**Kick-off: self-levelling wrist and gripper, worn ahead of an intact hand**

Our rehabilitation laboratory wants to compare prosthetic wrist controls without recruiting amputees for every session. We need a bypass prosthesis: a powered wrist and gripper worn on the right arm by someone whose own hand is intact. It must keep the gripper level by itself while the wearer reaches, lifts and pours. We will build five a year for our own studies.

What it must do:
- Carry 0.3 kg, such as a cup of beads or a box of pasta, with the hand held out level, for up to five minutes at a time.
- Correct at least 80° of forearm roll and 80° of forearm tilt, each way, at 180°/s with the payload. Hold level within about 5°.
- Open at least 100 mm at the tips.
- Take its commands from the worn hand, and survive a careless 20 N shove on that control.
- Show at a glance which of two modes is active.

Limits:
- At most 650 g on the arm, without the control box.
- At most 370 mm from the centre of the wearer's palm to the gripper's tips.
- One unit must suit different adult forearms without new parts.
- Indoor use, 15 to 30 °C, dry.

It connects to our existing upper-arm control box by a 15-pin D-sub. The box passes on 12 V, limited to 3 A, through the emergency stop at the hip. It also offers 5 V, one half-duplex serial line, an I2C port, two analogue inputs and three digital lines.

The builder is our own prototyping workshop. It can't justify moulds or press tools at this volume, and one technician assembles and repairs everything with hand tools. Any drive must be replaceable without cutting a wire.

---

## What the arm has to hold up

Length drives everything, because each millimetre ahead of the palm adds to the moment on the wearer's arm. I expect to grip a cup about 69 mm ahead of the jaw's pivot. With the pivot 90 mm from the tilting axis, the payload asks 0.3 × 9.81 × 0.159 = 0.47 N m there. The hand itself, about 200 g centred near 77 mm, adds 0.15 N m. The tilting drive therefore holds 0.62 N m. The roll drive meets as much only in passing, when the wrist is bent square and the tilting axis stands upright; once the hand is level, the load lies straight above or below the roll axis, or in line with it, and doesn't turn it.

The other case is a stalled wrist pressing the fingertips on a table. That loads the structure more than the payload does.

## Roll first, then tilt

Two axes can level the gripper in either order. If tilt came first, its axis would roll with the forearm and could no longer correct pitch once the arm had turned. So rotation sits next to the forearm, and flexion follows on an axis that the first drive keeps horizontal.

The attitude sensor could sit on the forearm, with the gripper's attitude worked out from the joint angles. Play in the joints and slip on the arm would then go unseen. I put it between wrist and gripper, where it measures the thing that must be level. This costs 17 mm of length.

## One servo, used three times

The box has a single serial line, so I choose smart servos that share a three-wire bus: 12 V, 2.5 N m at stall, 330°/s, 77 g each, with encoder and driver inside. Steady rating is a fifth of stall, 0.5 N m. A 1.5 N m servo would have 0.3 N m steady and run at twice its rating. The next size up, about 130 g each, would add some 160 g and break the mass limit.

At 0.62 N m the speed should be about 330 × (1 − 0.62/2.5) = 248°/s. I limit torque to 90% of stall at the wrist and 20% at the grip. Current is then 1.4 × (0.9 + 0.9 + 0.2) = 2.8 A, inside the 3 A supply.

## Carrying the wrist joints

A bent aluminium channel joins the rotation horn to the tail of the flexion servo. A second channel joins the sensor housing to the gripper servo. Both are 1.9 mm 5052 sheet, laser-cut and bent, which needs no press tool.

The flexion joint is held on both sides. An aluminium U bracket straddles the servo, on the horn at one side and on an idler with a 6 × 10 × 3 mm flanged ball bearing at the other. Its cheeks are forked, so it slides on with the idler already attached.

The rotation joint has only the servo's own bearing. Payload and hardware put about 0.9 N m on it, of which the payload is 0.3 × 9.81 × 0.202 = 0.6 N m. I estimate that at three times what such a bearing should carry. An outer ring would have to clear the channel's 44 mm diagonal. A 45 × 58 × 7 mm bearing weighs about 40 g before its housing, and my tally of the parts leaves only about 60 g under the limit. The overload therefore stays open: either a lighter outer support has to be found, or you have to agree to the servo as a wearing part, once a test has shown how long it lasts.

## A gripper with one still finger

Two moving fingers would need a gear or linkage. One fixed finger gives the wearer a steady reference and needs only one pivot. The fixed finger sits on a saddle over the servo's flank, and the moving one on a fork held by horn and idler.

The fingers are 28 mm tall and bowed, to go round a cup. At grip stall the tip force is 2.5/0.108 = 23 N. At the bow, 4.5 mm thick, that gives 23 × 64/(28 × 4.5²/6) ≈ 16 MPa, a third of the 50 MPa or so that PLA takes when the layers run along the blade.

In use the grip is limited to 0.5 N m, or 4.6 N at the tips. Holding 2.9 N between two faces needs a friction of 2.9/9.2 = 0.32, so both fingers are lined with 1.5 mm neoprene.

## Getting past the hand and onto the arm

A rigid forearm shell would fit one wearer. A bought lace-up wrist splint fits many, and it already has pockets for stays. I draw out its own stays and fit two longer aluminium ones, 20 × 1.9 mm, which reach forward to a printed brace and can be shaped to the wearer.

The brace is a spade handle: a loop 110 mm wide round the fist, a 31 mm column to grasp, and a strut over the knuckles. A large man's hand is about 97 mm across the knuckles, so a loop 86 mm wide inside would be 11 mm too narrow; this one has 100 mm. It reaches 14 mm further from the stays on the little-finger side than on the thumb side, which keeps the joystick as near to a small hand as the narrower loop would. The back stay is screwed to the strut. The palm stay enters a socket in the column.

With the wrist at its torque limit, the tips press with 2.25/0.203 = 11 N. At the strut's end, 356 mm behind them, this is 3.9 N m. Shared equally by two stays of 12 mm³ section modulus, it gives 164 MPa, against a yield near 190 MPa. When the load lifts the back stay off the strut, the stay bends at its rear screw hole. Only 16.6 mm of width is left there, and the stress comes near 200 MPa. Unless the wearer's fist on the column helps, the stay may then take a lasting bend. It must get more section at that hole, or the wrist a lower torque limit that still allows 180°/s.

## Thumb control and lamps

The fist is busy holding the column, but the thumb is free. A thumb joystick with a push switch stands in the column's thumb end and uses both analogue inputs. A 20 N shove acts 30 mm above its board. Over screws 14 mm apart it pulls about 20 × 30/14/2 = 21 N on each of two, little for a 2.2 mm tapping screw in PETG: over 6 mm of thread it is 21/(π × 2.2 × 6) = 0.5 MPa of shear, where the plastic takes over 10 MPa.

A green and a blue LED show the mode from a small box on the rotation servo.

## What gets printed, and from what

At five a year the plastic pieces that we make ourselves are filament prints. Those clamped to a servo, or to aluminium that a servo warms, are PETG. I estimate the loaded servo at 49 °C in a 25 °C room, which is too near PLA's softening point. Fingers, thumb cap and cord cap are PLA. Fork and saddle are printed so that their load runs within the layers.

## Leads across moving joints

The servo bus is a chain of plug-in leads with free loops at the joints. The gripper's lead crosses the flexion joint outside the bracket's sweep. The sensor's four wires leave through a rubber grommet, so that bending doesn't reach their plug.

All leads to the box gather in a heat-shrink boot on a braided sleeve. The braid's tail is tied to the strut and takes any pull.

## Building it and taking it apart

Inserts go into the prints first. The joystick's lead passes through the column, then the rotation servo goes on; its screws are driven through its own front lugs. Lamp box, channel, flexion servo and hinge bracket follow. The gripper is built on its sensor carrier as a unit, and four radial screws hold that in the housing. The splint with its stays slides on next, and the leads are threaded through the boot and tied down last.

To change the rotation servo, the technician first takes off the flexion servo, the channel and the lamp box. Everything there is screwed or plugged.

## Check against the brief

- Payload 0.3 kg for five minutes: not met on paper, and to be tested. The 0.62 N m exceeds the servo's 0.5 N m steady rating. A constant-torque spring across the flexion joint must carry 0.2 N m, which leaves the servo 0.62 − 0.2 = 0.42 N m and some room for my guess at the hand's weight; the spring's own mass and the room for it have to be worked out.
- Roll and tilt: met at the joints, 90° each way. The free loops of wire are to be tested at the ends of travel.
- Speed: 248°/s by calculation, to be tested under load.
- Level within 5°: to be tested.
- Tip opening: met, about 141 mm between the pads at 70° of jaw opening.
- Commands from the worn hand: met, by the thumb joystick. The 20 N shove is met at the board's screws; the joystick itself is to be tested.
- Mode display: not met, except with the palm down, seen from above. A rolled forearm can turn the lamps out of sight, and the strut can hide them from a low angle behind. They must move to the top of the sensor housing, which the wrist keeps level, and leave the gripper's upper screw free; this takes their wires across both joints, and the view has to be tried past the strut, and past the fist with the forearm pointing steeply down.
- Mass: specified at 560 g. My tally with the hub plug, and with the larger prints not filled solid, is nearer 590 g. Both are under 650 g, but leave out the spring, the lamps' longer wires, the loops' sleeves and whatever the bearing and the stay still need, which together must stay within the last 60 g; to be weighed.
- Palm to tips: met, 87 + 246 = 333 mm.
- Different forearms: to be tested. The lacing and the bendable stays allow for it, and the loop is 110 − 2 × 5 = 100 mm wide inside, 3 mm more than a large man's hand across the knuckles. Whether small hands reach the joystick has to be tried.
- Room up to 30 °C: about 54 °C at the loaded servo by estimate, to be tested.
- Supply: 2.8 A by calculation at the torque limits, only 0.2 A below what the box passes on, to be tested.
- Plug and signals: met, within the lines offered: 12 of the 15 pins, both analogue inputs and all three digital lines are used.
- Drives replaceable without cutting wires: met, since each is held by screws and has plug-in leads.
- No moulds or press tools: met, with prints, cut sheet and bought parts. Assembly and repair by one technician with hand tools: to be tried on the first unit.

The other weak spots are the rotation servo's overloaded bearing, a back stay that a stalled wrist may bend, unsleeved wire loops that can snag, and the glued boot, which must be renewed if a lead inside it breaks. The loops must be sleeved; until that is done, and the bearing and the stay are settled, the design can't be released.

The model that follows doesn't yet have the spring or the lamps in their new place. Both hold up its release, because without them it falls short of what you asked for.

design.py (build123d, millimetres) builds the pieces and their assembly, and ends with product, the parts list, where each made piece names the folder of its shop programs. Its other words: bodies: what moves as one, the first standing still; joins: how the copies of a body hold; joints: a tree, each at 0 in the pose drawn; holds_by: the pair that keeps a setting, or hand, or load; cables: drawn only; order: each copy with the way it comes from, and how far; show: about six seconds of the product at work; stands: false if it is held, hung or bolted down; mounted: what a wall, door or bench holds; along: threaded on before the wire is fixed; in_place: wound, tied or threaded where it sits; carries: the load of its use; yearly: how many are made in a year; spec: the ratings, loads, sizes and flows of such a product; drives: what moves each axis; tools: tool points with their payload. Part 1 of 3:

FILE: design.py
"""Self-levelling wrist and gripper on a bypass brace, for a right arm, palm down.

The fingers point to -x and the thumb side is -y. Unless a size says otherwise, x counts from
the face of the rotation horn and z from the rotation axis.
"""
import math

from build123d import *


# Servo, Dynamixel MX-28AT: z along the shaft toward the horn, x toward the tail
SERVO_W, SERVO_D, SERVO_NOSE, SERVO_TAIL = 35.6, 35.5, 11.5, 39.1
BODY_W, BODY_TAIL = 23, 33.4
LUG_Z, FRONT_LUG_T, REAR_LUG_T, LUG_RIB = 15.25, 3.5, 2, 3.2
NOSE_CORNER, TAIL_CORNER = 5, 6
LUG_PITCH, LUG_ROW, FIRST_LUG, TAIL_LUG = 17, 15, -4, 36.5
SIDE_LUGS = [(FIRST_LUG + k * LUG_PITCH, s * LUG_ROW) for k in range(3) for s in (1, -1)]
USED_LUGS = SIDE_LUGS[:4]
TAIL_LUGS = [(TAIL_LUG, s * LUG_PITCH / 2) for s in (1, -1)]
CASE_SCREWS = [(x, s * 9.1) for x in (-9, 30.8) for s in (1, -1)]
CASE_SEAMS, COVER_SEAM_X, SEAM_W, CASE_CORNER, SCALLOP_R, RIB_T = (8, -6.5), 16, 0.3, 2, 2.3, 1.3
HORN_D, HORN_T, HORN_Z, HORN_PCD, PILOT_D, PILOT_H = 22, 3, 20.9, 16, 8, 2
HORN_SCREW_Z = HORN_Z + 0.5
SHAFT_D, SHAFT_L = 6, 8
IDLER_BEARING, BEARING_FLANGE, BEARING_GRIP = (6, 10, 3), (11.2, 0.6), 0.004  # MF106ZZ, flush in its disc
CAP_D, CAP_T, CAP_PLAY, CAP_THREAD = 7.4, 0.8, 0.02, 6  # the cap slips into the bearing
BEARING_Z = HORN_Z - HORN_T
CAP_Z = BEARING_Z + IDLER_BEARING[2] + CAP_T
SOCKET_X, SOCKET_Z, SOCKET = 23.5, -6, (10.4, 4.9, 5.4)  # Molex SPOX, 3 pins
SOCKET_Y = (BODY_W + SOCKET[1]) / 2
BUS_PITCH, BUS_PLUG_NOSE, BUS_PLUG_BACK = 2.5, (8.6, 3.3, 4), (9.6, 3.9, 4.4)
PLUG_GRIP = 0.04  # of a plug in its socket
SERVO_STALL, SERVO_STEADY, SERVO_SPEED = 2.5, 0.5, 330

# Fasteners
CLEAR = {2: 2.3, 2.5: 2.8, 3: 3.4}
PITCH = {2: 0.4, 2.5: 0.45, 3: 0.5}
CAP_HEAD = {2: (3.8, 1.5), 2.5: (4.5, 2), 3: (5.5, 2.5)}  # head, key
BUTTON_HEAD = {2.5: (4.7, 1.4, 1.5), 3: (5.7, 1.65, 2)}  # head, height, key
NUT_AF, NUT_H, NUT_PLAY = 5, 2, 0.3  # M2.5
INSERT_L, SHORT_INSERT_L, SET_SCREW_L = {2: 3, 2.5: 4, 3: 4}, 3, 3
CAPTIVE_L, CAPTIVE_NECK_D, CAPTIVE_NECK_L = 8, 1.9, 4  # M2.5; its neck turns freely in a tapped lug
INSERT_FLANGE = (4.6, 0.5)  # of the headed M2 inserts
TAPPING_D, TAPPING_L, LONG_TAPPING_L, TAPPING_PILOT = 2.2, 6.5, 9.5, 1.9  # the pilot is 0.85 d, for PETG
PRINT_PLAY, COUNTERBORE, LEAD_IN = 0.3, 5.2, 0.5
STRADDLE_Z = LUG_Z + 0.1  # inner faces of what straddles a servo's flanges; its screws take up the play

# Brackets
SHEET_T = 1.9  # stock gauge for 2 mm
BEND_R = SHEET_T
CHANNEL_W, CHANNEL_LEG, CHANNEL_HOLE, CHANNEL_CORNER = 27, 9.3, 6.5, 2
SPARE_HOLE_Y, SPARE_HOLE_D = 4, 2.2
HINGE_W, HINGE_REACH, CHEEK_END, CHEEK_END_R = 23.5, 30, 4, 2
CHEEK_SLOT, CHEEK_SLOT_R, CHEEK_SLOTS = (3.6, 10), 1, (14.5, 22)  # from the axis
CHEEK_HOLES = [(18.5, s * 8.5) for s in (1, -1)]
WEB_HOLES = [(sx * 13, sy * 6) for sx in (1, -1) for sy in (1, -1)]
PILOT_HOLE, BEARING_HOLE = PILOT_D + PRINT_PLAY, IDLER_BEARING[1] + PRINT_PLAY

# Sensor housing: z forward from the cup's back, y up
CUP_D, CUP_L, CUP_WALL, CUP_FLOOR, CUP_NUT_SEAT, CUP_EDGE_R = 51, 21, 3, 3, 1.8, 1.5
RADIAL_Z, RADIAL_SEAT = 11, 25
WIRE_SLOT_R, WIRE_SLOT_Y = 19.5, 13
GROMMET_Y, GROMMET_SLIT, GROMMET_SLIT_END = 16.3, 0.65, -1.8  # squeezes the four sensor wires
CARRIER_D = CUP_D - 2 * CUP_WALL - PRINT_PLAY
CARRIER_L, CARRIER_WALL, CARRIER_FRONT = 14, 2.4, 4
BOSS_W, BOSS_H, BOSS_R, BOSS_FACE = 8, 10, 17, CARRIER_D / 2 - 0.1
PLUG_WINDOW, SERVICE_LOOP_R = 22, 18.2
CUP_KEY, CUP_KEY_ANGLE = (1, 3), 225
IMU_SIZE, IMU_HOLES, IMU_POST_D, IMU_POST_H = (20.3, 25.4), (15.2, 20.3), 5, 4.6  # Adafruit 4646 breakout
BOARD_T = 1.6
GH_PITCH, GH_ENDS, GH_DEPTH, GH_HEIGHT, GH_MATED, GH_WALL = 1.25, 3.25, 4.25, 4.1, 6.5, 0.6  # JST GH
SH_PITCH, SH_SOCKET, SH_NOSE, SH_BACK = 1, (6, 2.9, 4.25), (5, 1.9, 3), (7, 2.8, 2)  # JST SH, 4 pins

# Axes
AXIS_Z = SERVO_TAIL  # above the floor
CHANNEL_REACH = TAIL_LUG + CHANNEL_HOLE
FLEX_X = -CHANNEL_REACH
CUP_X = FLEX_X - HINGE_REACH
CARRIER_X = CUP_X - CUP_FLOOR - CARRIER_L
GRIP_X = CARRIER_X - CHANNEL_REACH
ROTATION_RANGE, FLEXION_RANGE = 90, 90
JAW_SHUT, JAW_OPEN = -7.5, 70  # the pads have just closed on each other; the fork just clears the servo's flank

# Gripper: from the grip axis
FINGER_H, FINGER_T, BOW_T, FINGER_TIP, TIP_R = 28, 3.5, 4.5, 113, 4
BACK_Y, TIP_Y, TIP_KNEE, BOW_ANGLE, KNEE_R = 31, 12, 94, 21, 8
BOW_KNEE = TIP_KNEE - (BACK_Y - TIP_Y) / math.tan(math.radians(BOW_ANGLE))
KNEE_SHIFT = FINGER_T * math.tan(math.radians(BOW_ANGLE / 2))
PAD_T, PAD_SLOPE_L, PAD_INSET, PAD_ANGLE = 1.5, 50.5, 0.5, 20
SADDLE_X, SADDLE_L, SADDLE_Y, SADDLE_WEB, SADDLE_LUG_T = 5, 27, 22, 3.8, 3
FINGER_SCREW_PITCH, FIXED_SCREW_SEAT = 17, 28.2
FINGER_KEY = (4, 1)
FORK_ANGLE, FORK_W, FORK_REACH, FORK_WEB, FORK_ARM_T, FORK_GRIP = 48, 23.5, 30, 5.6, 3.4, 2.4
DRIVE_HOLE, CRADLE_X, CRADLE_H = 2.1, 5, 0.8
FORK_SCREW_PITCH, FORK_SCREW_SEAT, FORK_PLAY, MOUTH_LAND = 13, 32, 0.6, 0.8
SADDLE_NUT_SEAT, FORK_NUT_SEAT = 1.6, 1.8  # plastic under the nuts

# Lamp box
BOX_X = HORN_Z - LUG_Z + FRONT_LUG_T
BOX_L, BOX_W, BOX_TOP, BOX_WALL, BOX_R, LID_T = 22.6, 21, 32.5, 2, 2, 1.8
BOX_BOTTOM = SERVO_NOSE + PRINT_PLAY
LEG_T, LEG_Y, LEG_BOTTOM, LEG_FLARE, LEG_BLEND = 3.2, 18.4, 0.4, 8, 2.5
LED_XS, LED_D, LED_HOLE, LED_H, LED_PROUD, LED_LEAD_PITCH = (14.7, 25), 5, 5.4, 8.6, 1.9, 2.54
LAMP_BOARD_TOP = BOX_TOP + LED_PROUD - LED_H
LAMP_BOARD_X, LAMP_BOARD = 21.4, (19.6, 16.4)
LAMP_SCREWS = [(14.5, s * 5.5) for s in (1, -1)]
LAMP_HEADER_X, RAIL_Y, WIRE_NOTCH = 20, 3.3, (6, 4.5)
LID_LUG, LID_LUG_TOP, LID_PLAY = 5, 22.8, 0.1
LID_SCREWS = [(-2.7, z) for z in (15, 20)]  # from the box's open end, on the little-finger side

# Brace
SEAT_X, SEAT_W, HEEL_Z = HORN_Z + LUG_Z, 37, -36
BAND_X, BAND_W, BAND_T, BAND_TOP, BAND_H, BAND_R, BAND_EDGE = 41.5, 110, 5, 12, 31, 20, 1
LITTLE_SIDE = 62  # of the band's width; a broad fist gets its room here, so that the joystick stays near a small one
COLUMN_X, COLUMN_Z = 87, BAND_TOP - BAND_H / 2
COLUMN_BORE, PLUG_ROOM, SEAT_HOLE_L = 24, 12, 5.5
WIRE_WAY, WIRE_WAY_Z = 10, 4  # above the column's axis; the joystick's plug passes
STRUT_ANGLE, STRUT_TOP, STRUT_W, STRUT_FOOT_W, STRUT_FLARE_TOP, STRUT_R = 60, 52, 14, 54, 40, 10
STRUT_END, STRUT_END_R = 110, 4  # under the splint's binding
GUSSET_W, GUSSET_END, GUSSET_Z, GUSSET_TOP, GUSSET_R = 30, 105, -13, -4, 2.5  # round the palm stay's socket
BACK_SCREWS = [(95, -2.5), (105, 0)]  # behind the ties and beside the wires
STAY_KEY_X, STAY_KEY = 78, (8, 4, 1.6)  # on the strut, sunk in the back stay's forked nose
PALM_SCREWS, PALM_SCREW_GRIP = [(99, 0)], 3.4
STICK_BORE, STICK_SEAT_Y = 27.4, -37
STICK_BOARD_D, STICK_BOSS_D = 27, 5
STICK_SCREWS = [(sx * 7, sy * 8.5) for sx in (1, -1) for sy in (1, -1)]  # one beside each leg of the joystick's frame
STICK_FRAME, STICK_H, STICK_PIVOT, STICK_TILT = 13.2, 11.2, 6.5, 23  # ALPS RKJXV thumb stick
STEM_D, STEM_FLATS, STEM_TOP, STEM_SHOULDER = 4, 3, 16.5, 9  # from the pivot
POT_PINS = [(8.7, k * 2.5) for k in (-1, 0, 1)] + [(k * 2.5, 8.7) for k in (-1, 0, 1)]
SWITCH_PINS = [(s * 3.25, y) for y in (-5.75, -10.25) for s in (1, -1)]
FRAME_LEGS = [(sx * 6.3, sy * 5) for sx in (1, -1) for sy in (1, -1)]
PIN_HOLE, POT_HOLE, SWITCH_HOLE, LEG_HOLE, BOARD_HOLE = 0.9, 1, 1.2, 1.5, 2.4
THUMB_SKIRT_D, THUMB_NECK_D, THUMB_TOP_D, THUMB_H = 21, 10, 19, 14.5
CORD_CAP_D, CORD_CAP_T, CORD_CAP_SEAT, CORD_GROOVE, CORD_ANGLE = 26, 2.8, 1.4, (2.8, 2), 60  # grips the joystick's lead
CORD_CAP_SCREWS = [(5, s * 8) for s in (1, -1)]
THUMB_SCREW_Z, THUMB_INSERT_R, STEM_PLAY = STEM_SHOULDER + 5.5, 4.7, 0.2
WIRE_TIE_XS, TAIL_TIE_X, TIE_W, TIE_T, TIE_HEAD = (76, 82), 89, 2.5, 1, (4.7, 3.6, 5)

# Splint: a place on it is x and the angle from the back of the hand toward the little finger
SPLINT_SPAN, SPLINT_FULLNESS, SPLINT_END = (80, 320), 2.5, 298
SPLINT_ROWS = [  # y0, y1, z0, z1 at even steps of x
    (-42, 48, -7, 54), (-47, 49, -11, 57), (-46, 42, -15, 58), (-44, 39, -13, 58), (-41, 37, -14, 59),
    (-40, 35, -15, 60), (-42, 37, -16, 62), (-45, 40, -21, 65), (-46, 42, -24, 67)]
CLOTH_T, BINDING_T, BINDING_W, BINDING_ANGLE, SEAM_ANGLE = 3, 1, 7, 10, -17
SHELL_FRONT = (97, 98, 105, 108, 106, 107)
SHELL_EDGES = [(-62, 212), (-62, 212), (-64, 230), (-65, 248), (-66, 247), (-66, 241), (-54, 226)]
EYELETS = [(x, -45) for x in (164, 197, 230, 263)] + [(196, 229), (233, 228), (261, 222)]
EYELET_HOLE, EYELET_RIM, EYELET_DOME, EYELET_GRIP, EYELET_PUNCH, EYELET_SUNK = 5, 9.5, 1.1, 2, 5.4, 0.5
LACE_ENDS, LACE_W, LACE_T, LACE_GATHER = (187, 207, 222, 240), 5, 1.2, 204
VENT_D, VENT_PITCH, VENT_ANGLES, VENT_SPAN = 1.2, 9, (-23, -29, -35, -41, -47), (142, 285)
STRAP_X, STRAP_W, STRAP_T = 216, 54, 1.5
POCKET_T, POCKET_START = 1, 111

# Stays: longer than the splint's own, which they replace, so that they are fixed to the brace ahead of the hand
STAY_W, STAY_START, STAY_BEND_X, STAY_END, STAY_ANGLE, STAY_END_R = 20, 75, 114, 285, 2, 6
BACK_STAY_START, BACK_STAY_FLARE, PALM_STAY_Z, SOCKET_PLAY = 71, (95, 101), -7, PRINT_PLAY
STITCH_X, STITCH_Y, STITCH_HOLE = 275, 5, 2

# Harness
BUS_WIRE, SIGNAL_WIRE, SENSOR_WIRE, STICK_CABLE, SLEEVE_D = 1.3, 1, 0.8, 2.4, 9
RIBBONS = {  # wires, their diameter, y under the ties, height above the sleeve's axis
    "lamps": (4, SIGNAL_WIRE, -4.2, 2.1), "bus": (3, BUS_WIRE, 0, 0.9), "sensor": (4, SENSOR_WIRE, 4.2, -0.2)}
STICK_ROW, STICK_LOOP_R = -1.9, 9  # the joystick's lead lies lowest in the sleeve
BOOT_MOUTH, BOOT_END, BOOT_BORE, BOOT_WALL, BOOT_FLARE, BOOT_CUFF = (103, 11, 65), (129, 24, 60.5), 6.6, 0.7, 5, 8
BRAID_START, BRAID_FLAT, BRAID_GATHERED, BRAID_Y = 70.5, (13, 0.8), (7, 1.4), 2.5  # the sleeve's tail under the wires
HUB_PLUG, HUB_PLUG_AT = (38, 40, 15), (345, 62)  # DA-15 in its hood

UP = (Align.CENTER, Align.CENTER, Align.MIN)
DOWN = (Align.CENTER, Align.CENTER, Align.MAX)


def ring_of(angles):
    """Places on the horn's bolt circle."""
    return [(HORN_PCD / 2 * math.cos(math.radians(a)), HORN_PCD / 2 * math.sin(math.radians(a))) for a in angles]


HORN_HOLES = ring_of(range(0, 360, 45))
CROSS_HOLES = ring_of(range(45, 360, 90))
CARRIER_HOLES = ring_of(range(0, 360, 90))
FRONT_HOLES = ring_of(range(90, 271, 45))


def bore(plane, spots, d, depth):
    """Rods from the plane along its normal; subtracted, they are holes."""
    return [plane * Pos(*spot) * Solid.make_cylinder(d / 2, depth) for spot in spots]


def nut_pockets(plane, spots, depth):
    """Pockets for M2.5 nuts from the plane along its normal."""
    with BuildPart(mode=Mode.PRIVATE) as pockets:
        with BuildSketch(plane):
            with Locations(*spots):
                RegularPolygon((NUT_AF + NUT_PLAY) / 2, 6, major_radius=False)
        extrude(amount=depth)
    return pockets.part


def corners(sketch, *spots):
    """The sketch's vertices at these places."""
    return [v for v in sketch.vertices() if any(math.dist((v.X, v.Y), spot) < 0.01 for spot in spots)]


def mirrored(half):
    """A whole outline from its half on the +y side."""
    return half + [(x, -y) for x, y in reversed(half)]


def grid(a, b):
    return [(sa * a / 2, sb * b / 2) for sa in (1, -1) for sb in (1, -1)]


# ---------------------------------------------------------------- servos

def make_servo_case():
    half = SERVO_W / 2
    flange = mirrored([(-SERVO_NOSE, half - NOSE_CORNER), (NOSE_CORNER - SERVO_NOSE, half),
                       (SERVO_TAIL - TAIL_CORNER, half), (SERVO_TAIL, half - TAIL_CORNER)])
    length, middle = SERVO_NOSE + BODY_TAIL, (BODY_TAIL - SERVO_NOSE) / 2
    with BuildPart() as case:
        with Locations((middle, 0, 0)):
            Box(length, BODY_W, SERVO_D)
        fillet(case.edges().filter_by(Axis.Z), CASE_CORNER)
        chamfer(case.edges().filter_by(Axis.Z, reverse=True), 0.5)
        for z in CASE_SEAMS:  # between the aluminium front, the middle and the back
            with BuildSketch(Plane.XY.offset(z)):
                with Locations((middle, 0)):
                    Rectangle(length, BODY_W)
                    RectangleRounded(length - 2 * SEAM_W, BODY_W - 2 * SEAM_W, CASE_CORNER - SEAM_W, mode=Mode.SUBTRACT)
            extrude(amount=SEAM_W, mode=Mode.SUBTRACT)
        with Locations(*[(COVER_SEAM_X, s * BODY_W / 2, CASE_SEAMS[1]) for s in (1, -1)]):  # the edge of the cover beside each socket
            Box(SEAM_W, 2 * SEAM_W, CASE_SEAMS[0] - CASE_SEAMS[1], align=UP, mode=Mode.SUBTRACT)
        for z, thick in ((LUG_Z - FRONT_LUG_T, FRONT_LUG_T), (-LUG_Z, REAR_LUG_T + LUG_RIB)):
            with BuildSketch(Plane.XY.offset(z)):
                Polygon(*flange, align=None)
            extrude(amount=thick, dir=(0, 0, 1))
        with BuildSketch(Plane.XY.offset(REAR_LUG_T - LUG_Z)):  # nut pockets and long pockets between the ribs
            with Locations(*[(x, math.copysign(BODY_W / 2 + 4, y)) for x, y in SIDE_LUGS]):
                Rectangle(NUT_AF + 0.2, 8)
            with Locations(*[(x + LUG_PITCH / 2, math.copysign(BODY_W / 2 + 4, y)) for x, y in USED_LUGS]):
                Rectangle(LUG_PITCH - NUT_AF - 0.2 - 2 * RIB_T, 8)
            with Locations(*[(BODY_TAIL + 4, y) for _, y in TAIL_LUGS]):
                Rectangle(8, NUT_AF + 0.2)
        extrude(amount=LUG_RIB, mode=Mode.SUBTRACT)
        with BuildSketch(Plane.XY.offset(SOCKET_Z)):  # ledges under the sockets
            with Locations((SOCKET_X - 2, 0)):
                Rectangle(SOCKET[0], BODY_W + 2 * SOCKET[1])
        extrude(amount=REAR_LUG_T + LUG_RIB - LUG_Z - SOCKET_Z)
        add(bore(Plane.XY, SIDE_LUGS + TAIL_LUGS, 2.5, LUG_Z), mode=Mode.SUBTRACT)
        add(bore(Plane.XY.offset(-LUG_Z), SIDE_LUGS + TAIL_LUGS, CLEAR[2.5], REAR_LUG_T), mode=Mode.SUBTRACT)
        add(bore(Plane.XY.offset(SERVO_D / 2 - SHAFT_L), [(0, 0)], SHAFT_D + 0.06, SHAFT_L), mode=Mode.SUBTRACT)
        back = Plane.XY.offset(-SERVO_D / 2)
        add(bore(back, [(0, 0)], 3, CAP_THREAD), mode=Mode.SUBTRACT)
        with BuildSketch(back):  # the case screws sit in open corners
            with Locations(*[(x + math.copysign(SCALLOP_R, x), y + math.copysign(SCALLOP_R, y)) for x, y in CASE_SCREWS]):
                RectangleRounded(4 * SCALLOP_R, 4 * SCALLOP_R, SCALLOP_R)
        extrude(amount=1.4, mode=Mode.SUBTRACT)
    return case.part


def make_servo_horn():
    with BuildPart() as horn:
        with Locations((0, 0, HORN_Z)):
            Cylinder(HORN_D / 2, HORN_T, align=DOWN)
            Cylinder(PILOT_D / 2, PILOT_H, align=UP)
        chamfer([e for e in horn.edges().filter_by(GeomType.CIRCLE) if e.center().Z > HORN_Z + 1 or e.radius > PILOT_D], 0.3)
        with Locations((0, 0, HORN_Z - HORN_T)):
            Cylinder(SHAFT_D / 2, SHAFT_L, align=DOWN)
        add(bore(Plane.XY.offset(HORN_Z - HORN_T), HORN_HOLES, 2, HORN_T), mode=Mode.SUBTRACT)
        add(bore(Plane.XY.offset(HORN_SCREW_Z), [(0, 0)], 5.4, PILOT_H), mode=Mode.SUBTRACT)
        add(bore(Plane.XY.offset(HORN_SCREW_Z - 8), [(0, 0)], 2.5, 8), mode=Mode.SUBTRACT)
    return horn.part


def make_case_screw():
    """The head of one of the four screws that close a servo; its shank is inside the unit."""
    with BuildPart() as screw:
        Cylinder(1.7, 1.4, align=UP)
        fillet(screw.edges().sort_by(Axis.Z)[-1], 0.6)
        with Locations((0, 0, 1.4)):
            for turn in (0, 90):
                Box(2, 0.5, 0.8, rotation=(0, 0, turn), align=DOWN, mode=Mode.SUBTRACT)
    return screw.part


def make_bus_socket():
    with BuildPart() as socket:
        Box(*SOCKET, align=UP)
        with Locations((0, 0, SOCKET[2])):
            Box(*BUS_PLUG_NOSE, align=DOWN, mode=Mode.SUBTRACT)
    return socket.part


def make_bus_plug():
    length, width, height = BUS_PLUG_BACK
    with BuildPart() as plug:
        Box(BUS_PLUG_NOSE[0] + PLUG_GRIP, BUS_PLUG_NOSE[1] + PLUG_GRIP, BUS_PLUG_NOSE[2], align=DOWN)
        Box(length - 1, width, height, align=UP)
        with Locations((0, 0, height)):
            Box(length, width, 1.2, align=DOWN)  # the finger grip
            with GridLocations(BUS_PITCH, 0, 3, 1):
                Box(1.8, 2.2, 2, align=DOWN, mode=Mode.SUBTRACT)
    return plug.part


def make_idler():
    with BuildPart() as idler:
        with Locations((0, 0, HORN_Z)):
            Cylinder(HORN_D / 2, HORN_T, align=DOWN)
            chamfer(idler.edges().filter_by(GeomType.CIRCLE), 0.3)
        with Locations((0, 0, HORN_Z)):
            CounterBoreHole((IDLER_BEARING[1] - BEARING_GRIP) / 2, BEARING_FLANGE[0] / 2 + 0.05, BEARING_FLANGE[1])
        chamfer([e for e in idler.edges().filter_by(GeomType.CIRCLE) if e.radius < IDLER_BEARING[1] / 2], 0.3)
        add(bore(Plane.XY.offset(HORN_Z - HORN_T), HORN_HOLES, 2, HORN_T), mode=Mode.SUBTRACT)
    return idler.part


def make_bearing_ring(inside, outside, flanged=False):
    with BuildPart() as ring:
        Cylinder(outside / 2, IDLER_BEARING[2], align=UP)
        if flanged:
            with Locations((0, 0, IDLER_BEARING[2])):
                Cylinder(BEARING_FLANGE[0] / 2, BEARING_FLANGE[1], align=DOWN)
        Hole(inside / 2)
    return ring.part


def make_idler_cap():
    with BuildPart() as cap:
        with Locations((0, 0, CAP_Z)):
            Cylinder(CAP_D / 2, CAP_T, align=DOWN)
            Cylinder((IDLER_BEARING[0] - CAP_PLAY) / 2, CAP_Z - SERVO_D / 2, align=DOWN)
        chamfer(cap.edges().filter_by(GeomType.CIRCLE).sort_by(Axis.Z)[0], 0.3)
        add(bore(Plane.XY, [(0, 0)], 3.2, CAP_Z), mode=Mode.SUBTRACT)
    return cap.part


# ---------------------------------------------------------------- brackets

def u_section(inside, height):
    """The section of a bent U on the XZ plane, its web's outer face at z = 0."""
    with BuildSketch(Plane.XZ, mode=Mode.PRIVATE) as section:
        RectangleRounded(inside + 2 * SHEET_T, 2 * height + 20, BEND_R + SHEET_T, align=(Align.CENTER, Align.MIN))
        with Locations((0, SHEET_T)):
            RectangleRounded(inside, 2 * height + 20, BEND_R, align=(Align.CENTER, Align.MIN), mode=Mode.SUBTRACT)
        Rectangle(2 * inside, height, align=(Align.CENTER, Align.MIN), mode=Mode.INTERSECT)
    return section.sketch


def make_channel():
    """Joins a horn, or the sensor carrier, to a servo's tail lugs."""
    with BuildPart() as channel:
        extrude(u_section(2 * STRADDLE_Z, CHANNEL_LEG), CHANNEL_W / 2, both=True)
        fillet(channel.edges().filter_by(Axis.X).group_by(Axis.Z)[-1], CHANNEL_CORNER)
        add(bore(Plane.XY, HORN_HOLES, CLEAR[2], SHEET_T), mode=Mode.SUBTRACT)
        add(bore(Plane.XY, [(0, 0)], PILOT_HOLE, SHEET_T), mode=Mode.SUBTRACT)
        side = Plane.YZ.offset(-SERVO_W)
        add(bore(side, [(y, CHANNEL_HOLE) for _, y in TAIL_LUGS], CLEAR[2.5], 2 * SERVO_W), mode=Mode.SUBTRACT)
        add(bore(side, [(s * SPARE_HOLE_Y, CHANNEL_HOLE) for s in (1, -1)], SPARE_HOLE_D, 2 * SERVO_W), mode=Mode.SUBTRACT)
    return channel.part


def cheek_end(side):
    """A cheek's forked end, x toward the web. It leaves the back of the disc bare, and slides on until it stops on the horn's pilot."""
    with BuildSketch(mode=Mode.PRIVATE) as end:
        with Locations((-CHEEK_END, 0)):
            Rectangle(CHEEK_END + HINGE_W / 2, HINGE_W, align=(Align.MIN, Align.CENTER))
        SlotCenterPoint((-HINGE_W / 2, 0), (0, 0), PILOT_HOLE if side > 0 else BEARING_HOLE, mode=Mode.SUBTRACT)
        fillet(end.vertices().group_by(Axis.X)[0], CHEEK_END_R)
    return end.sketch


def cheek_holes():
    with BuildSketch(mode=Mode.PRIVATE) as holes:
        with Locations(*[(-x, y) for x, y in FRONT_HOLES], *CHEEK_HOLES):
            Circle(CLEAR[2] / 2)
        with Locations(*[(x, 0) for x in CHEEK_SLOTS]):
            RectangleRounded(*CHEEK_SLOT, CHEEK_SLOT_R)
    return holes.sketch


def make_hinge_bracket():
    """Straddles the flexion servo: the +x cheek on the horn, the -x cheek on the idler."""
    with BuildPart() as bracket:
        extrude(u_section(2 * HORN_Z, HINGE_REACH - HINGE_W / 2), HINGE_W / 2, both=True)
        for side in (1, -1):
            cheek = Plane((side * HORN_Z, 0, HINGE_REACH), x_dir=(0, 0, -1), z_dir=(side, 0, 0))
            extrude(cheek * cheek_end(side), SHEET_T)
            extrude(cheek * cheek_holes(), SHEET_T, mode=Mode.SUBTRACT)
        add(bore(Plane.XY, WEB_HOLES, CLEAR[2.5], SHEET_T), mode=Mode.SUBTRACT)
        add(bore(Plane.XY, HORN_HOLES, CLEAR[2], SHEET_T), mode=Mode.SUBTRACT)
        add(bore(Plane.XY, [(0, 0)], PILOT_HOLE, SHEET_T), mode=Mode.SUBTRACT)
    return bracket.part


# ---------------------------------------------------------------- sensor housing

def radial(z):
    """The planes of the four radial screws, their normals outward."""
    return [Plane((0, 0, z), x_dir=(0, 0, 1), z_dir=way) for way in ((1, 0, 0), (0, 1, 0), (-1, 0, 0), (0, -1, 0))]


def wire_slot():
    """The crescent in the cup's back, where the sensor's wires leave."""
    with BuildSketch(mode=Mode.PRIVATE) as slot:
        Circle(WIRE_SLOT_R)
        with Locations((0, WIRE_SLOT_Y)):
            Rectangle(CUP_D, CUP_D, align=(Align.CENTER, Align.MIN), mode=Mode.INTERSECT)
        fillet(slot.vertices().group_by(Axis.Y)[0], 1)
    return slot.sketch


def make_grommet():
    """Grips the sensor's wires, so that the wrist's bending stays off their plug"""
    with BuildPart() as grommet:
        extrude(wire_slot(), CUP_FLOOR)
        with BuildSketch():  # open at one end, so that the wires slip in
            with Locations((GROMMET_SLIT_END + WIRE_SLOT_R / 2, GROMMET_Y)):
                SlotOverall(WIRE_SLOT_R, GROMMET_SLIT)
        extrude(amount=CUP_FLOOR, mode=Mode.SUBTRACT)
    return grommet.part


def make_sensor_cup():
    inside = CUP_D / 2 - CUP_WALL
    with BuildPart() as cup:
        Cylinder(CUP_D / 2, CUP_L, align=UP)
        with Locations((0, 0, CUP_FLOOR)):
            Cylinder(inside, CUP_L, align=UP, mode=Mode.SUBTRACT)
        rims = cup.edges().filter_by(GeomType.CIRCLE).group_by(Axis.Z)
        lip, mouth_edge = rims[-1].sort_by(SortBy.RADIUS, reverse=True)
        fillet(lip, CUP_EDGE_R)
        chamfer(mouth_edge, 0.6)
        chamfer(rims[0], 1)  # on the printer's bed
        with BuildSketch(Plane.XY.offset(CUP_FLOOR)):  # clocks the carrier
            with PolarLocations(inside, 1, CUP_KEY_ANGLE):
                Rectangle(2 * CUP_KEY[0], CUP_KEY[1])
        extrude(amount=CARRIER_L / 2)
        for turn in (0, 180):  # the lower crescent stays open
            extrude(Rot(0, 0, turn) * wire_slot(), CUP_FLOOR, mode=Mode.SUBTRACT)
        add(bore(Plane.XY, WEB_HOLES, CLEAR[2.5], CUP_FLOOR), mode=Mode.SUBTRACT)
        add(nut_pockets(Plane.XY.offset(CUP_NUT_SEAT), WEB_HOLES, CUP_FLOOR), mode=Mode.SUBTRACT)
        for plane in radial(RADIAL_Z):
            add(bore(plane, [(0, 0)], CLEAR[3], CUP_D), mode=Mode.SUBTRACT)
            add(bore(plane.offset(RADIAL_SEAT), [(0, 0)], 6.4, 2), mode=Mode.SUBTRACT)
    return cup.part


def make_sensor_carrier():
    """The plug in the cup, z back from its front face; the sensor inside, the gripper outside"""
    screw_z = CUP_FLOOR + CARRIER_L - RADIAL_Z
    with BuildPart() as carrier:
        Cylinder(CARRIER_D / 2, CARRIER_L, align=UP)
        chamfer(carrier.edges().filter_by(GeomType.CIRCLE), 0.6)
        with BuildSketch(Plane.XY.offset(CARRIER_FRONT)) as room:
            Circle(CARRIER_D / 2 - CARRIER_WALL)
            with PolarLocations(BOSS_R, 4):
                Rectangle(CARRIER_D, BOSS_W, align=(Align.MIN, Align.CENTER), mode=Mode.SUBTRACT)
            fillet([v for v in room.vertices() if math.hypot(v.X, v.Y) > BOSS_R + 1], 1)
        extrude(amount=CARRIER_L, mode=Mode.SUBTRACT)
        with Locations((0, 0, BOSS_H)):  # room for the lead's service loop, and a window to push its plug home
            Cylinder(CARRIER_D / 2 - CARRIER_WALL, CARRIER_L, align=UP, mode=Mode.SUBTRACT)
            Box(PLUG_WINDOW, CARRIER_D, CARRIER_L, align=(Align.CENTER, Align.MAX, Align.MIN), mode=Mode.SUBTRACT)
        with BuildSketch(Plane.XY.offset(CARRIER_L)):  # keyway
            with PolarLocations(CARRIER_D / 2, 1, 180 - CUP_KEY_ANGLE):
                Rectangle(2 * CUP_KEY[0], CUP_KEY[1] + 2 * PRINT_PLAY)
        extrude(amount=-CARRIER_L / 2 - 1, mode=Mode.SUBTRACT)
        add(bore(Plane.XY.offset(CARRIER_FRONT), grid(*IMU_HOLES), IMU_POST_D, IMU_POST_H))
        add(bore(Plane.XY, grid(*IMU_HOLES), TAPPING_PILOT, CARRIER_L), mode=Mode.SUBTRACT)
        add(bore(Plane.XY, CARRIER_HOLES, 3, CARRIER_FRONT), mode=Mode.SUBTRACT)
        for plane in radial(screw_z):
            add(bore(plane.offset(BOSS_R), [(0, 0)], 4, CUP_D), mode=Mode.SUBTRACT)
    return carrier.part


def gh_body(pins):
    return (pins - 1) * GH_PITCH + GH_ENDS, GH_DEPTH


def gh_cavity(pins):
    length, width = gh_body(pins)
    return length - 2 * GH_WALL, width - 2 * GH_WALL, GH_HEIGHT - 1


def make_signal_header(pins):
    with BuildPart() as header:
        Box(*gh_body(pins), GH_HEIGHT, align=UP)
        with Locations((0, 0, GH_HEIGHT)):
            Box(*gh_cavity(pins), align=DOWN, mode=Mode.SUBTRACT)
    return header.part


def make_signal_plug(pins):
    length, width, depth = gh_cavity(pins)
    with BuildPart() as plug:
        Box(length + PLUG_GRIP, width + PLUG_GRIP, depth, align=DOWN)
        Box(*gh_body(pins), GH_MATED - GH_HEIGHT, align=UP)
        with Locations((0, 0, GH_MATED - GH_HEIGHT)):
            with GridLocations(GH_PITCH, 0, pins, 1):
                Box(1.05, 1.4, 1, align=DOWN, mode=Mode.SUBTRACT)
    return plug.part


IMU_SOCKETS = [Plane((0, s * IMU_SIZE[1] / 2, BOARD_T + SH_SOCKET[1] / 2), x_dir=(1, 0, 0), z_dir=(0, s, 0)) for s in (-1, 1)]  # their mouths


def make_imu():
    """Sold with a socket at each end; the lower one is used."""
    with BuildPart() as imu:
        with BuildSketch():
            RectangleRounded(*IMU_SIZE, 2.5)
            with Locations(*grid(*IMU_HOLES)):
                Circle(1.25, mode=Mode.SUBTRACT)
            with GridLocations(IMU_HOLES[0], 2.54, 2, 6):
                Circle(0.5, mode=Mode.SUBTRACT)
        extrude(amount=BOARD_T)
        for x, y, size in ((0, 0, (3.8, 5.2, 1.1)), (-4.2, 0, (1.5, 3.2, 0.9)), (3.5, 5.5, (2.9, 2.8, 1.2))):  # sensor, crystal, regulator
            with Locations((x, y, BOARD_T)):
                Box(*size, align=UP)
        with Locations(*IMU_SOCKETS):
            Box(*SH_SOCKET, align=DOWN)
            Box(*SH_NOSE, align=DOWN, mode=Mode.SUBTRACT)
    return imu.part


def make_sensor_plug():
    with BuildPart() as plug:
        Box(SH_NOSE[0] + PLUG_GRIP, SH_NOSE[1] + PLUG_GRIP, SH_NOSE[2], align=DOWN)
        Box(*SH_BACK, align=UP)
        with Locations((0, 0, SH_BACK[2])):
            with GridLocations(SH_PITCH, 0, 4, 1):
                Box(0.85, 1.2, 1, align=DOWN, mode=Mode.SUBTRACT)
    return plug.part


# ---------------------------------------------------------------- gripper

def blade():
    """A finger's outline on the +y side, from its inner bow round the tip to its outer bow."""
    inner_knee = (KNEE_SHIFT - TIP_KNEE, TIP_Y - FINGER_T)
    inner_bow = (inner_knee[0] + (BACK_Y - BOW_T - inner_knee[1]) / math.tan(math.radians(PAD_ANGLE)), BACK_Y - BOW_T)
    return [inner_bow, inner_knee, (-FINGER_TIP, TIP_Y - FINGER_T), (-FINGER_TIP, TIP_Y), (-TIP_KNEE, TIP_Y), (-BOW_KNEE, BACK_Y)]


def on_fork(along, across):
    """A place on the fork, from the grip axis along its arms and across them."""
    spot = Vector(along, across).rotate(Axis.Z, 180 + FORK_ANGLE)
    return spot.X, spot.Y


def make_fixed_finger():
    outline = blade()
    front, back = SADDLE_X - SADDLE_L / 2, SADDLE_X + SADDLE_L / 2
    root = Plane((SADDLE_X, SADDLE_Y, 0), x_dir=(1, 0, 0), z_dir=(0, 1, 0))
    screws = grid(FINGER_SCREW_PITCH, FINGER_SCREW_PITCH)
    with BuildPart() as finger:
        with BuildSketch() as profile:
            Polygon(*outline, (back, BACK_Y), (back, SADDLE_Y), (front, SADDLE_Y), align=None)
            fillet(corners(profile, *outline[:2], *outline[4:]), KNEE_R)
            with Locations((SADDLE_X, SADDLE_Y)):
                Rectangle(FINGER_KEY[0], 2 * FINGER_KEY[1])
        extrude(amount=FINGER_H / 2, both=True)
        ends = finger.edges().filter_by(Axis.Y).group_by(Axis.X)
        fillet(ends[0] + ends[-1], TIP_R)
        add(bore(root, screws, CLEAR[2.5], BACK_Y), mode=Mode.SUBTRACT)
        add(bore(root.offset(FIXED_SCREW_SEAT - SADDLE_Y), screws, COUNTERBORE, BACK_Y), mode=Mode.SUBTRACT)
    return finger.part


def make_moving_finger():
    outline = [(x, -y) for x, y in blade()]
    slant = math.radians(FORK_ANGLE)
    toe, heel = on_fork(FORK_REACH, -FORK_W / 2), on_fork(FORK_REACH, FORK_W / 2 - 1.2)
    crotch = (toe[0] - (BACK_Y - BOW_T + toe[1]) / math.tan(slant), BOW_T - BACK_Y)
    root = Plane(on_fork(FORK_REACH, 0), x_dir=on_fork(0, 1), z_dir=on_fork(1, 0))
    screws = grid(FORK_SCREW_PITCH, FINGER_SCREW_PITCH)
    with BuildPart() as finger:
        with BuildSketch() as profile:
            Polygon(*outline[::-1], crotch, toe, heel, (heel[0], -BACK_Y), align=None)
            fillet(corners(profile, outline[1], *outline[4:]), KNEE_R)
            fillet(corners(profile, outline[0], crotch), 3)
            with Locations(Pos(*on_fork(FORK_REACH, 0)) * Rot(0, 0, FORK_ANGLE)):
                Rectangle(2 * FINGER_KEY[1], FINGER_KEY[0])
        extrude(amount=FINGER_H / 2, both=True)
        fillet(finger.edges().filter_by(Axis.Y).group_by(Axis.X)[0], TIP_R)
        add(bore(root, screws, CLEAR[2.5], BACK_Y), mode=Mode.SUBTRACT)
        add(bore(root.offset(FORK_SCREW_SEAT - FORK_REACH), screws, COUNTERBORE, BACK_Y), mode=Mode.SUBTRACT)
        floor = BACK_Y - MOUTH_LAND
        with BuildSketch(Plane.XZ.offset(floor)):  # blunts the sharp side of each slanted mouth
            with Locations(*[((across - floor * math.cos(slant)) / math.sin(slant), z) for across, z in screws]):
                Ellipse(COUNTERBORE / 2 / math.sin(slant) + 0.1, COUNTERBORE / 2 + 0.1)
        extrude(amount=MOUTH_LAND, mode=Mode.SUBTRACT)
    return finger.part


def make_grip_pad():
    """Lines a finger from its tip to its bow; drawn on the fixed finger."""
    knee, tip, slope = Vector(blade()[1]), PAD_INSET - FINGER_TIP, Vector(1, 0).rotate(Axis.Z, PAD_ANGLE)
    face_knee = knee + Vector(math.tan(math.radians(PAD_ANGLE / 2)), -1) * PAD_T
    end = knee + slope * PAD_SLOPE_L
    with BuildPart() as pad:
        with BuildSketch() as profile:
            Polygon((tip, face_knee.Y), face_knee, end + slope.rotate(Axis.Z, -90) * PAD_T, end, knee, (tip, knee.Y), align=None)
            fillet(corners(profile, (knee.X, knee.Y)), KNEE_R)
            fillet(corners(profile, (face_knee.X, face_knee.Y)), KNEE_R + PAD_T)
        extrude(amount=FINGER_H / 2 - PAD_INSET, both=True)
        fillet(pad.edges().filter_by(Axis.Y).group_by(Axis.X)[0], TIP_R - PAD_INSET)
    return pad.part


def make_finger_saddle():
    """Sits over the gripper servo's side lugs and carries the fixed finger."""
    lip, web = BODY_W / 2 + PRINT_PLAY, SADDLE_Y - SADDLE_WEB
    inside = Plane((SADDLE_X, web, 0), x_dir=(1, 0, 0), z_dir=(0, 1, 0))
    screws = grid(FINGER_SCREW_PITCH, FINGER_SCREW_PITCH)
    with BuildPart() as saddle:
        with Locations((SADDLE_X, (lip + SADDLE_Y) / 2, 0)):
            Box(SADDLE_L, SADDLE_Y - lip, 2 * (STRADDLE_Z + SADDLE_LUG_T))
        fillet(saddle.edges().filter_by(Axis.Z).group_by(Axis.Y)[0], 2)
        chamfer(saddle.edges().filter_by(Axis.X).group_by(Axis.Y)[-1], 1.5)
        with BuildSketch(Plane.YZ):  # the jaw, with its lead-in
            Polygon(*mirrored([(web, STRADDLE_Z), (lip + LEAD_IN, STRADDLE_Z), (lip, STRADDLE_Z + LEAD_IN), (0, STRADDLE_Z + LEAD_IN)]), align=None)
        extrude(amount=SADDLE_L, both=True, mode=Mode.SUBTRACT)
        with Locations((SADDLE_X, SADDLE_Y, 0)):  # keyway
            Box(FINGER_KEY[0] + PRINT_PLAY, 2 * (FINGER_KEY[1] + PRINT_PLAY), FINGER_H + 1, mode=Mode.SUBTRACT)
        add(bore(Plane.XY.offset(-SERVO_D), USED_LUGS[::2], CLEAR[2.5], 2 * SERVO_D), mode=Mode.SUBTRACT)
        add(bore(inside, screws, CLEAR[2.5], SADDLE_WEB), mode=Mode.SUBTRACT)
        add(nut_pockets(inside, screws, SADDLE_WEB - SADDLE_NUT_SEAT), mode=Mode.SUBTRACT)
    return saddle.part


def make_fork():
    """x along its arms from the grip axis; the upper arm on the horn, the lower on the idler."""
    web, outside = FORK_REACH - FORK_WEB, HORN_Z + FORK_ARM_T
    inside = Plane.YZ.offset(web)
    screws = grid(FORK_SCREW_PITCH, FINGER_SCREW_PITCH)
    with BuildPart() as fork:
        with BuildSketch(Plane.XZ) as section:
            Polygon(*mirrored([(FORK_REACH, outside), (-FORK_W, outside), (-FORK_W, HORN_Z), (web, HORN_Z)]), align=None)
            fillet(corners(section, (web, HORN_Z), (web, -HORN_Z)), 3)
            chamfer(corners(section, (FORK_REACH, outside), (FORK_REACH, -outside)), 1)
        extrude(amount=FORK_W / 2, both=True)
        with BuildSketch():
            SlotCenterPoint((FORK_REACH, 0), (0, 0), FORK_W)
        extrude(amount=outside, both=True, mode=Mode.INTERSECT)
        with Locations(Rot(0, 0, -FORK_ANGLE - JAW_OPEN)):  # clears the servo's flank with the jaw wide open
            Box(2 * SERVO_TAIL, SERVO_W + 2 * FORK_PLAY, SERVO_D, mode=Mode.SUBTRACT)
        with Locations((FORK_REACH, 0, 0)):  # keyway
            Box(2 * (FINGER_KEY[1] + PRINT_PLAY), FINGER_KEY[0] + PRINT_PLAY, FINGER_H + 1, mode=Mode.SUBTRACT)
        with BuildSketch(Plane.XY.offset(-HORN_Z)):  # the idler slides in until it sits in this cradle
            with Locations((CRADLE_X, 0)):
                Rectangle(web - CRADLE_X, FORK_W, align=(Align.MIN, Align.CENTER))
            Circle((HORN_D + PRINT_PLAY) / 2, mode=Mode.SUBTRACT)
        extrude(amount=CRADLE_H)
        # The horn's screws drive the jaw in shear, through holes drilled to fit them
        for arm, hole, screw_hole in ((Plane.XY, PILOT_HOLE, DRIVE_HOLE), (-Plane.XY, BEARING_HOLE, CLEAR[2])):
            add(bore(arm.offset(HORN_Z), [(0, 0)], hole, FORK_ARM_T), mode=Mode.SUBTRACT)
            with Locations(arm.offset(HORN_Z)):
                Cone(hole / 2 + LEAD_IN, hole / 2, LEAD_IN, align=UP, mode=Mode.SUBTRACT)
            add(bore(arm.offset(HORN_Z), CROSS_HOLES, screw_hole, FORK_ARM_T), mode=Mode.SUBTRACT)
            add(bore(arm.offset(HORN_Z + FORK_GRIP), CROSS_HOLES, 4.2, FORK_ARM_T), mode=Mode.SUBTRACT)
        add(bore(inside, screws, CLEAR[2.5], FORK_WEB), mode=Mode.SUBTRACT)
        add(nut_pockets(Plane(inside.origin, x_dir=(0, 0, 1), z_dir=(1, 0, 0)), [(b, a) for a, b in screws], FORK_WEB - FORK_NUT_SEAT), mode=Mode.SUBTRACT)
    return fork.part


# ---------------------------------------------------------------- lamp box

def box_outline(x):
    with BuildSketch(Plane.YZ.offset(x), mode=Mode.PRIVATE) as outline:
        with Locations((0, BOX_BOTTOM)):
            Rectangle(BOX_W, BOX_TOP - BOX_BOTTOM, align=(Align.CENTER, Align.MIN))
        fillet(outline.vertices().group_by(Axis.Y)[-1], BOX_R)
    return outline.sketch

def make_lamp_box():
    """Stands on the rotation servo's nose, its legs behind the front lugs."""
    shoulder, ceiling, gap = BOX_BOTTOM - 2, BOX_TOP - BOX_WALL, BODY_W / 2 + PRINT_PLAY
    with BuildPart() as box:
        extrude(box_outline(BOX_X), BOX_L)
        with BuildSketch(Plane.YZ.offset(BOX_X)) as legs:
            with BuildLine():
                Polyline((0, BOX_BOTTOM), (gap, BOX_BOTTOM), (gap, LEG_BOTTOM), (LEG_Y, LEG_BOTTOM), (LEG_Y, shoulder))
                TangentArc((BOX_W / 2, BOX_BOTTOM + LEG_FLARE + 2), (LEG_Y, shoulder), tangent=(0.2, -1))
                Polyline((BOX_W / 2, BOX_BOTTOM + LEG_FLARE + 2), (0, BOX_BOTTOM + LEG_FLARE + 2), (0, BOX_BOTTOM))
            make_face()
            fillet(corners(legs, (LEG_Y, LEG_BOTTOM), (LEG_Y, shoulder)), 2)
            mirror(about=Plane.YZ)
        extrude(amount=LEG_T + LEG_BLEND, dir=(1, 0, 0))
        with BuildSketch():  # the legs blend into the box's sides
            with Locations(*[(BOX_X + LEG_T, s * BOX_W) for s in (1, -1)]):
                RectangleRounded(BOX_L, BOX_W, LEG_BLEND, align=(Align.MIN, Align.CENTER))
        extrude(amount=BOX_TOP, mode=Mode.SUBTRACT)
        with BuildSketch(Plane.YZ.offset(BOX_X + BOX_WALL)):  # the room, with two rails that carry the board
            with Locations((0, BOX_BOTTOM)):
                Rectangle(BOX_W - 2 * BOX_WALL, LAMP_BOARD_TOP - BOX_BOTTOM, align=(Align.CENTER, Align.MIN))
                Rectangle(2 * RAIL_Y, ceiling - BOX_BOTTOM, align=(Align.CENTER, Align.MIN))
        extrude(amount=BOX_L, mode=Mode.SUBTRACT)
        add(bore(Plane.XY.offset(ceiling), [(x, 0) for x in LED_XS], LED_HOLE, BOX_WALL), mode=Mode.SUBTRACT)
        add(bore(Plane.XY.offset(LAMP_BOARD_TOP), LAMP_SCREWS, TAPPING_PILOT, TAPPING_L - 1), mode=Mode.SUBTRACT)
        add(bore(Plane.XZ.offset(-BOX_W / 2), [(BOX_X + BOX_L + x, z) for x, z in LID_SCREWS], CLEAR[2] + 0.2, BOX_WALL), mode=Mode.SUBTRACT)
        add(bore(Plane.YZ.offset(BOX_X), [(y, -x) for x, y in SIDE_LUGS[:2]], 3.5, LEG_T), mode=Mode.SUBTRACT)  # for inserts
    return box.part


def make_lamp_lid():
    with BuildPart() as lid:
        extrude(box_outline(0), LID_T)
        with Locations((0, 0, BOX_BOTTOM)):  # for the wires
            Box(2 * LID_T, *WIRE_NOTCH, align=UP, mode=Mode.SUBTRACT)
        with BuildSketch(Plane.YZ):  # two lugs that enter the box under the board
            with Locations((0, BOX_BOTTOM + PRINT_PLAY)):
                height = LID_LUG_TOP - BOX_BOTTOM - PRINT_PLAY
                Rectangle(BOX_W - 2 * (BOX_WALL + LID_PLAY), height, align=(Align.CENTER, Align.MIN))
                Rectangle(2 * RAIL_Y, height, align=(Align.CENTER, Align.MIN), mode=Mode.SUBTRACT)
        extrude(amount=-LID_LUG)
        chamfer(lid.edges().filter_by(Axis.Z).group_by(Axis.X)[0], LEAD_IN)
        add(bore(Plane.XZ.offset(-BOX_W / 2), LID_SCREWS, TAPPING_PILOT, BOX_W / 2), mode=Mode.SUBTRACT)
    return lid.part


LAMP_HOLES = [(x - LAMP_BOARD_X, y) for x, y in LAMP_SCREWS]
LED_LEADS = [(0, s * LED_LEAD_PITCH / 2) for s in (1, -1)]


def make_lamp_board():
    with BuildPart() as board:
        with BuildSketch():
            RectangleRounded(*LAMP_BOARD, 1)
        extrude(amount=BOARD_T)
        add(bore(Plane.XY, LAMP_HOLES, BOARD_HOLE, BOARD_T), mode=Mode.SUBTRACT)
        add(bore(Plane.XY, [(x - LAMP_BOARD_X, y) for x in LED_XS for _, y in LED_LEADS], PIN_HOLE, BOARD_T), mode=Mode.SUBTRACT)
    return board.part


def make_led():
    with BuildPart() as led:
        Cylinder(LED_D / 2, LED_H, align=UP)
        fillet(led.edges().sort_by(Axis.Z)[-1], LED_D / 2 - 0.1)
        Cylinder(2.9, 1, align=UP)
        with Locations(*LED_LEADS):
            Box(0.5, 0.5, BOARD_T + 0.8, align=DOWN)
    return led.part


# ---------------------------------------------------------------- brace and joystick

STICK_SEAT = Plane((COLUMN_X, STICK_SEAT_Y, COLUMN_Z), x_dir=(1, 0, 0), z_dir=(0, -1, 0))
BACK_FACE = Plane.XY.offset(STRUT_TOP)  # the stays' inner faces, the normals away from the hand
PALM_FACE = Plane((0, 0, PALM_STAY_Z), x_dir=(1, 0, 0), z_dir=(0, 0, -1))
CORD_SEAT = Plane((COLUMN_X, LITTLE_SIDE - CORD_CAP_T, COLUMN_Z), x_dir=(0, 0, 1), z_dir=(0, 1, 0))
BRACE_SCREWS = [(y, -x) for x, y in USED_LUGS]


def make_strut():
    """Rises from the band over the knuckles."""
    rise = math.radians(STRUT_ANGLE)
    crest = (BAND_X + (STRUT_TOP - BAND_TOP) / math.tan(rise), STRUT_TOP)
    throat = (crest[0] + BAND_T * math.tan(rise / 2), STRUT_TOP - BAND_T)
    foot = throat[1] - (throat[0] - BAND_X - BAND_T) * math.tan(rise)
    with BuildPart(mode=Mode.PRIVATE) as strut:
        with BuildSketch(Plane.XZ) as side:
            Polygon((BAND_X, foot), (BAND_X + BAND_T, foot), throat, (STRUT_END, throat[1]), (STRUT_END, STRUT_TOP), crest, (BAND_X, BAND_TOP), align=None)
            fillet(corners(side, throat), STRUT_R)
            fillet(corners(side, crest), STRUT_R + BAND_T)
            fillet(corners(side, (STRUT_END, throat[1])), STRUT_END_R)
        extrude(amount=STRUT_FOOT_W / 2, both=True)
        with BuildSketch(Plane.YZ):
            with BuildLine():
                TangentArc((STRUT_W / 2, STRUT_FLARE_TOP), (STRUT_FOOT_W / 2, BAND_TOP), tangent=(0, -1))
                Polyline((STRUT_FOOT_W / 2, BAND_TOP), (STRUT_FOOT_W / 2, 0), (0, 0), (0, 2 * STRUT_TOP), (STRUT_W / 2, 2 * STRUT_TOP), (STRUT_W / 2, STRUT_FLARE_TOP))
            make_face()
            mirror(about=Plane.YZ)
        extrude(amount=STRUT_END, both=True, mode=Mode.INTERSECT)
    return strut.part


def make_gusset():
    """Swells the back of the column round the palm stay; rounded all over, since it lies in the palm"""
    with BuildPart(mode=Mode.PRIVATE) as gusset:
        with BuildSketch(Plane.XZ):
            Polygon((COLUMN_X, COLUMN_Z), (COLUMN_X + 4, BAND_TOP - BAND_H + 0.8), (GUSSET_END, GUSSET_Z), (GUSSET_END, GUSSET_TOP), (COLUMN_X + 9, BAND_TOP - 3.3), align=None)
        extrude(amount=GUSSET_W / 2, both=True)
        fillet(gusset.edges(), GUSSET_R)
    return gusset.part


def make_brace():
    """The spade handle: servo seat, band, grasping column with the palm stay's socket, and the strut that takes the back stay."""
    bottom, inner_x = BAND_TOP - BAND_H, BAND_X + BAND_T
    little, thumb = [[(SEAT_X, s * SEAT_W / 2), (BAND_X, s * SEAT_W / 2), (BAND_X, s * y), (COLUMN_X, s * y), (COLUMN_X, s * (y - BAND_T)), (inner_x, s * (y - BAND_T))]
                     for s, y in ((1, LITTLE_SIDE), (-1, BAND_W - LITTLE_SIDE))]
    column = Plane((COLUMN_X, LITTLE_SIDE, COLUMN_Z), x_dir=(1, 0, 0), z_dir=(0, -1, 0))
    with BuildPart() as brace:
        with BuildSketch(Plane.XY.offset(bottom)) as band:
            Polygon(*thumb, *little[::-1], align=None)
            fillet(corners(band, little[2], thumb[2]), BAND_R)
            fillet(corners(band, little[5], thumb[5]), BAND_R - BAND_T)
            fillet(corners(band, little[1], thumb[1]), 4)
        extrude(amount=BAND_H, dir=(0, 0, 1))
        finger_side = [f for f in brace.faces() if f.normal_at().dot(Vector(COLUMN_X, 0, f.center().Z) - f.center()) > 1]
        chamfer([e for f in finger_side for e in f.edges().filter_by(Axis.Z, reverse=True)], BAND_EDGE)
        add(bore(column, [(0, 0)], BAND_H, BAND_W))
        with BuildSketch(Plane.XZ):  # two heels behind the servo's tail
            with BuildLine():
                Polyline((inner_x - BAND_EDGE, bottom), (SEAT_X, bottom), (SEAT_X, HEEL_Z), (SEAT_X + 1.5, HEEL_Z))
                RadiusArc((SEAT_X + 1.5, HEEL_Z), (inner_x - BAND_EDGE, bottom), 24)
            make_face()
        extrude(amount=SEAT_W / 2, both=True)
        with BuildSketch(Plane.XZ):  # the servo's back lies in this recess
            recess = SEAT_X + SERVO_D / 2 - LUG_Z + PRINT_PLAY
            Polygon((SEAT_X, HEEL_Z), (inner_x, HEEL_Z), (inner_x, bottom), (recess, bottom), (recess, BAND_TOP), (SEAT_X, BAND_TOP), align=None)
        extrude(amount=BODY_W / 2 + PRINT_PLAY, both=True, mode=Mode.SUBTRACT)
        add(make_strut())
        add(bore(Plane.XY.offset(STRUT_TOP - INSERT_L[3] - 0.2), BACK_SCREWS, 4, BAND_T), mode=Mode.SUBTRACT)
        add(bore(Plane.XY.offset(STRUT_TOP - BAND_T), BACK_SCREWS, 3.2, BAND_T), mode=Mode.SUBTRACT)
        with BuildSketch(BACK_FACE):
            with Locations((STAY_KEY_X, 0)):
                SlotOverall(*STAY_KEY[:2])
        extrude(amount=STAY_KEY[2])
        add(make_gusset())
        with BuildSketch(Plane.XY.offset(PALM_STAY_Z)):  # the palm stay's socket, flared at its mouth
            side, gap = (STAY_W + SOCKET_PLAY) / 2, SHEET_T + SOCKET_PLAY
            Polygon(*mirrored([(GUSSET_END, side + LEAD_IN), (GUSSET_END - 2, side), (STAY_START, side)]), align=None)
        extrude(amount=gap, dir=(0, 0, -1), mode=Mode.SUBTRACT)
        with BuildSketch(Plane.YZ.offset(STAY_START)):  # its roof on the printer is a gable, which needs neither bridge nor support
            Polygon((-side, PALM_STAY_Z), (-side - gap / 2, PALM_STAY_Z - gap / 2), (-side, PALM_STAY_Z - gap), align=None)
        extrude(amount=GUSSET_END - STAY_START, dir=(1, 0, 0), mode=Mode.SUBTRACT)
        add(bore(PALM_FACE.offset(-2), PALM_SCREWS, CLEAR[3], BAND_H), mode=Mode.SUBTRACT)
        add(bore(PALM_FACE.offset(SHEET_T + PALM_SCREW_GRIP), PALM_SCREWS, 6.2, BAND_H), mode=Mode.SUBTRACT)
        with BuildSketch(STICK_SEAT) as room:  # room for the joystick's plug, with a boss for each screw of its board
            Circle(COLUMN_BORE / 2)
            with Locations(*STICK_SCREWS):
                Circle(STICK_BOSS_D / 2, mode=Mode.SUBTRACT)
            fillet([v for v in room.vertices() if math.hypot(v.X, v.Y) > COLUMN_BORE / 2 - 0.01 and abs(v.Y) > 1], 1)
        extrude(amount=-PLUG_ROOM, mode=Mode.SUBTRACT)
        add(bore(column, [(0, WIRE_WAY_Z)], WIRE_WAY, BAND_W), mode=Mode.SUBTRACT)
        add(bore(STICK_SEAT, [(0, 0)], STICK_BORE, BAND_H), mode=Mode.SUBTRACT)
        chamfer([e for e in brace.edges().filter_by(GeomType.CIRCLE).group_by(Axis.Y)[0] if e.radius < BAND_H / 2 - 1], LEAD_IN)
        add(bore(STICK_SEAT.offset(-LONG_TAPPING_L), STICK_SCREWS, TAPPING_PILOT, LONG_TAPPING_L), mode=Mode.SUBTRACT)
        add(bore(CORD_SEAT, [(0, 0)], CORD_CAP_D + 2 * PRINT_PLAY, CORD_CAP_T), mode=Mode.SUBTRACT)  # the cord cap's recess and the lead's groove
        with Locations(CORD_SEAT * Pos(WIRE_WAY_Z, 0, -CORD_GROOVE[1]) * Rot(0, 0, 90 - CORD_ANGLE)):
            Box(BAND_H / 2, CORD_GROOVE[0], BAND_T, align=(Align.MIN, Align.CENTER, Align.MIN), mode=Mode.SUBTRACT)
        add(bore(CORD_SEAT.offset(-TAPPING_L), CORD_CAP_SCREWS, TAPPING_PILOT, TAPPING_L), mode=Mode.SUBTRACT)
        # Inserts for the servo's rear lugs; the driver reaches their screws through the front lugs
        add(bore(Plane.YZ.offset(SEAT_X), BRACE_SCREWS, 3.5, SEAT_HOLE_L), mode=Mode.SUBTRACT)
    return brace.part


def make_cord_cap():
    """Closes the column's little-finger end and clamps the joystick's lead in its groove"""
    with BuildPart() as cap:
        Cylinder(CORD_CAP_D / 2, CORD_CAP_T, align=UP)
        chamfer(cap.edges().filter_by(GeomType.CIRCLE), LEAD_IN)
        with Locations(*[(*spot, CORD_CAP_T) for spot in CORD_CAP_SCREWS]):
            CounterBoreHole(BOARD_HOLE / 2, 2.3, CORD_CAP_T - CORD_CAP_SEAT)
    return cap.part
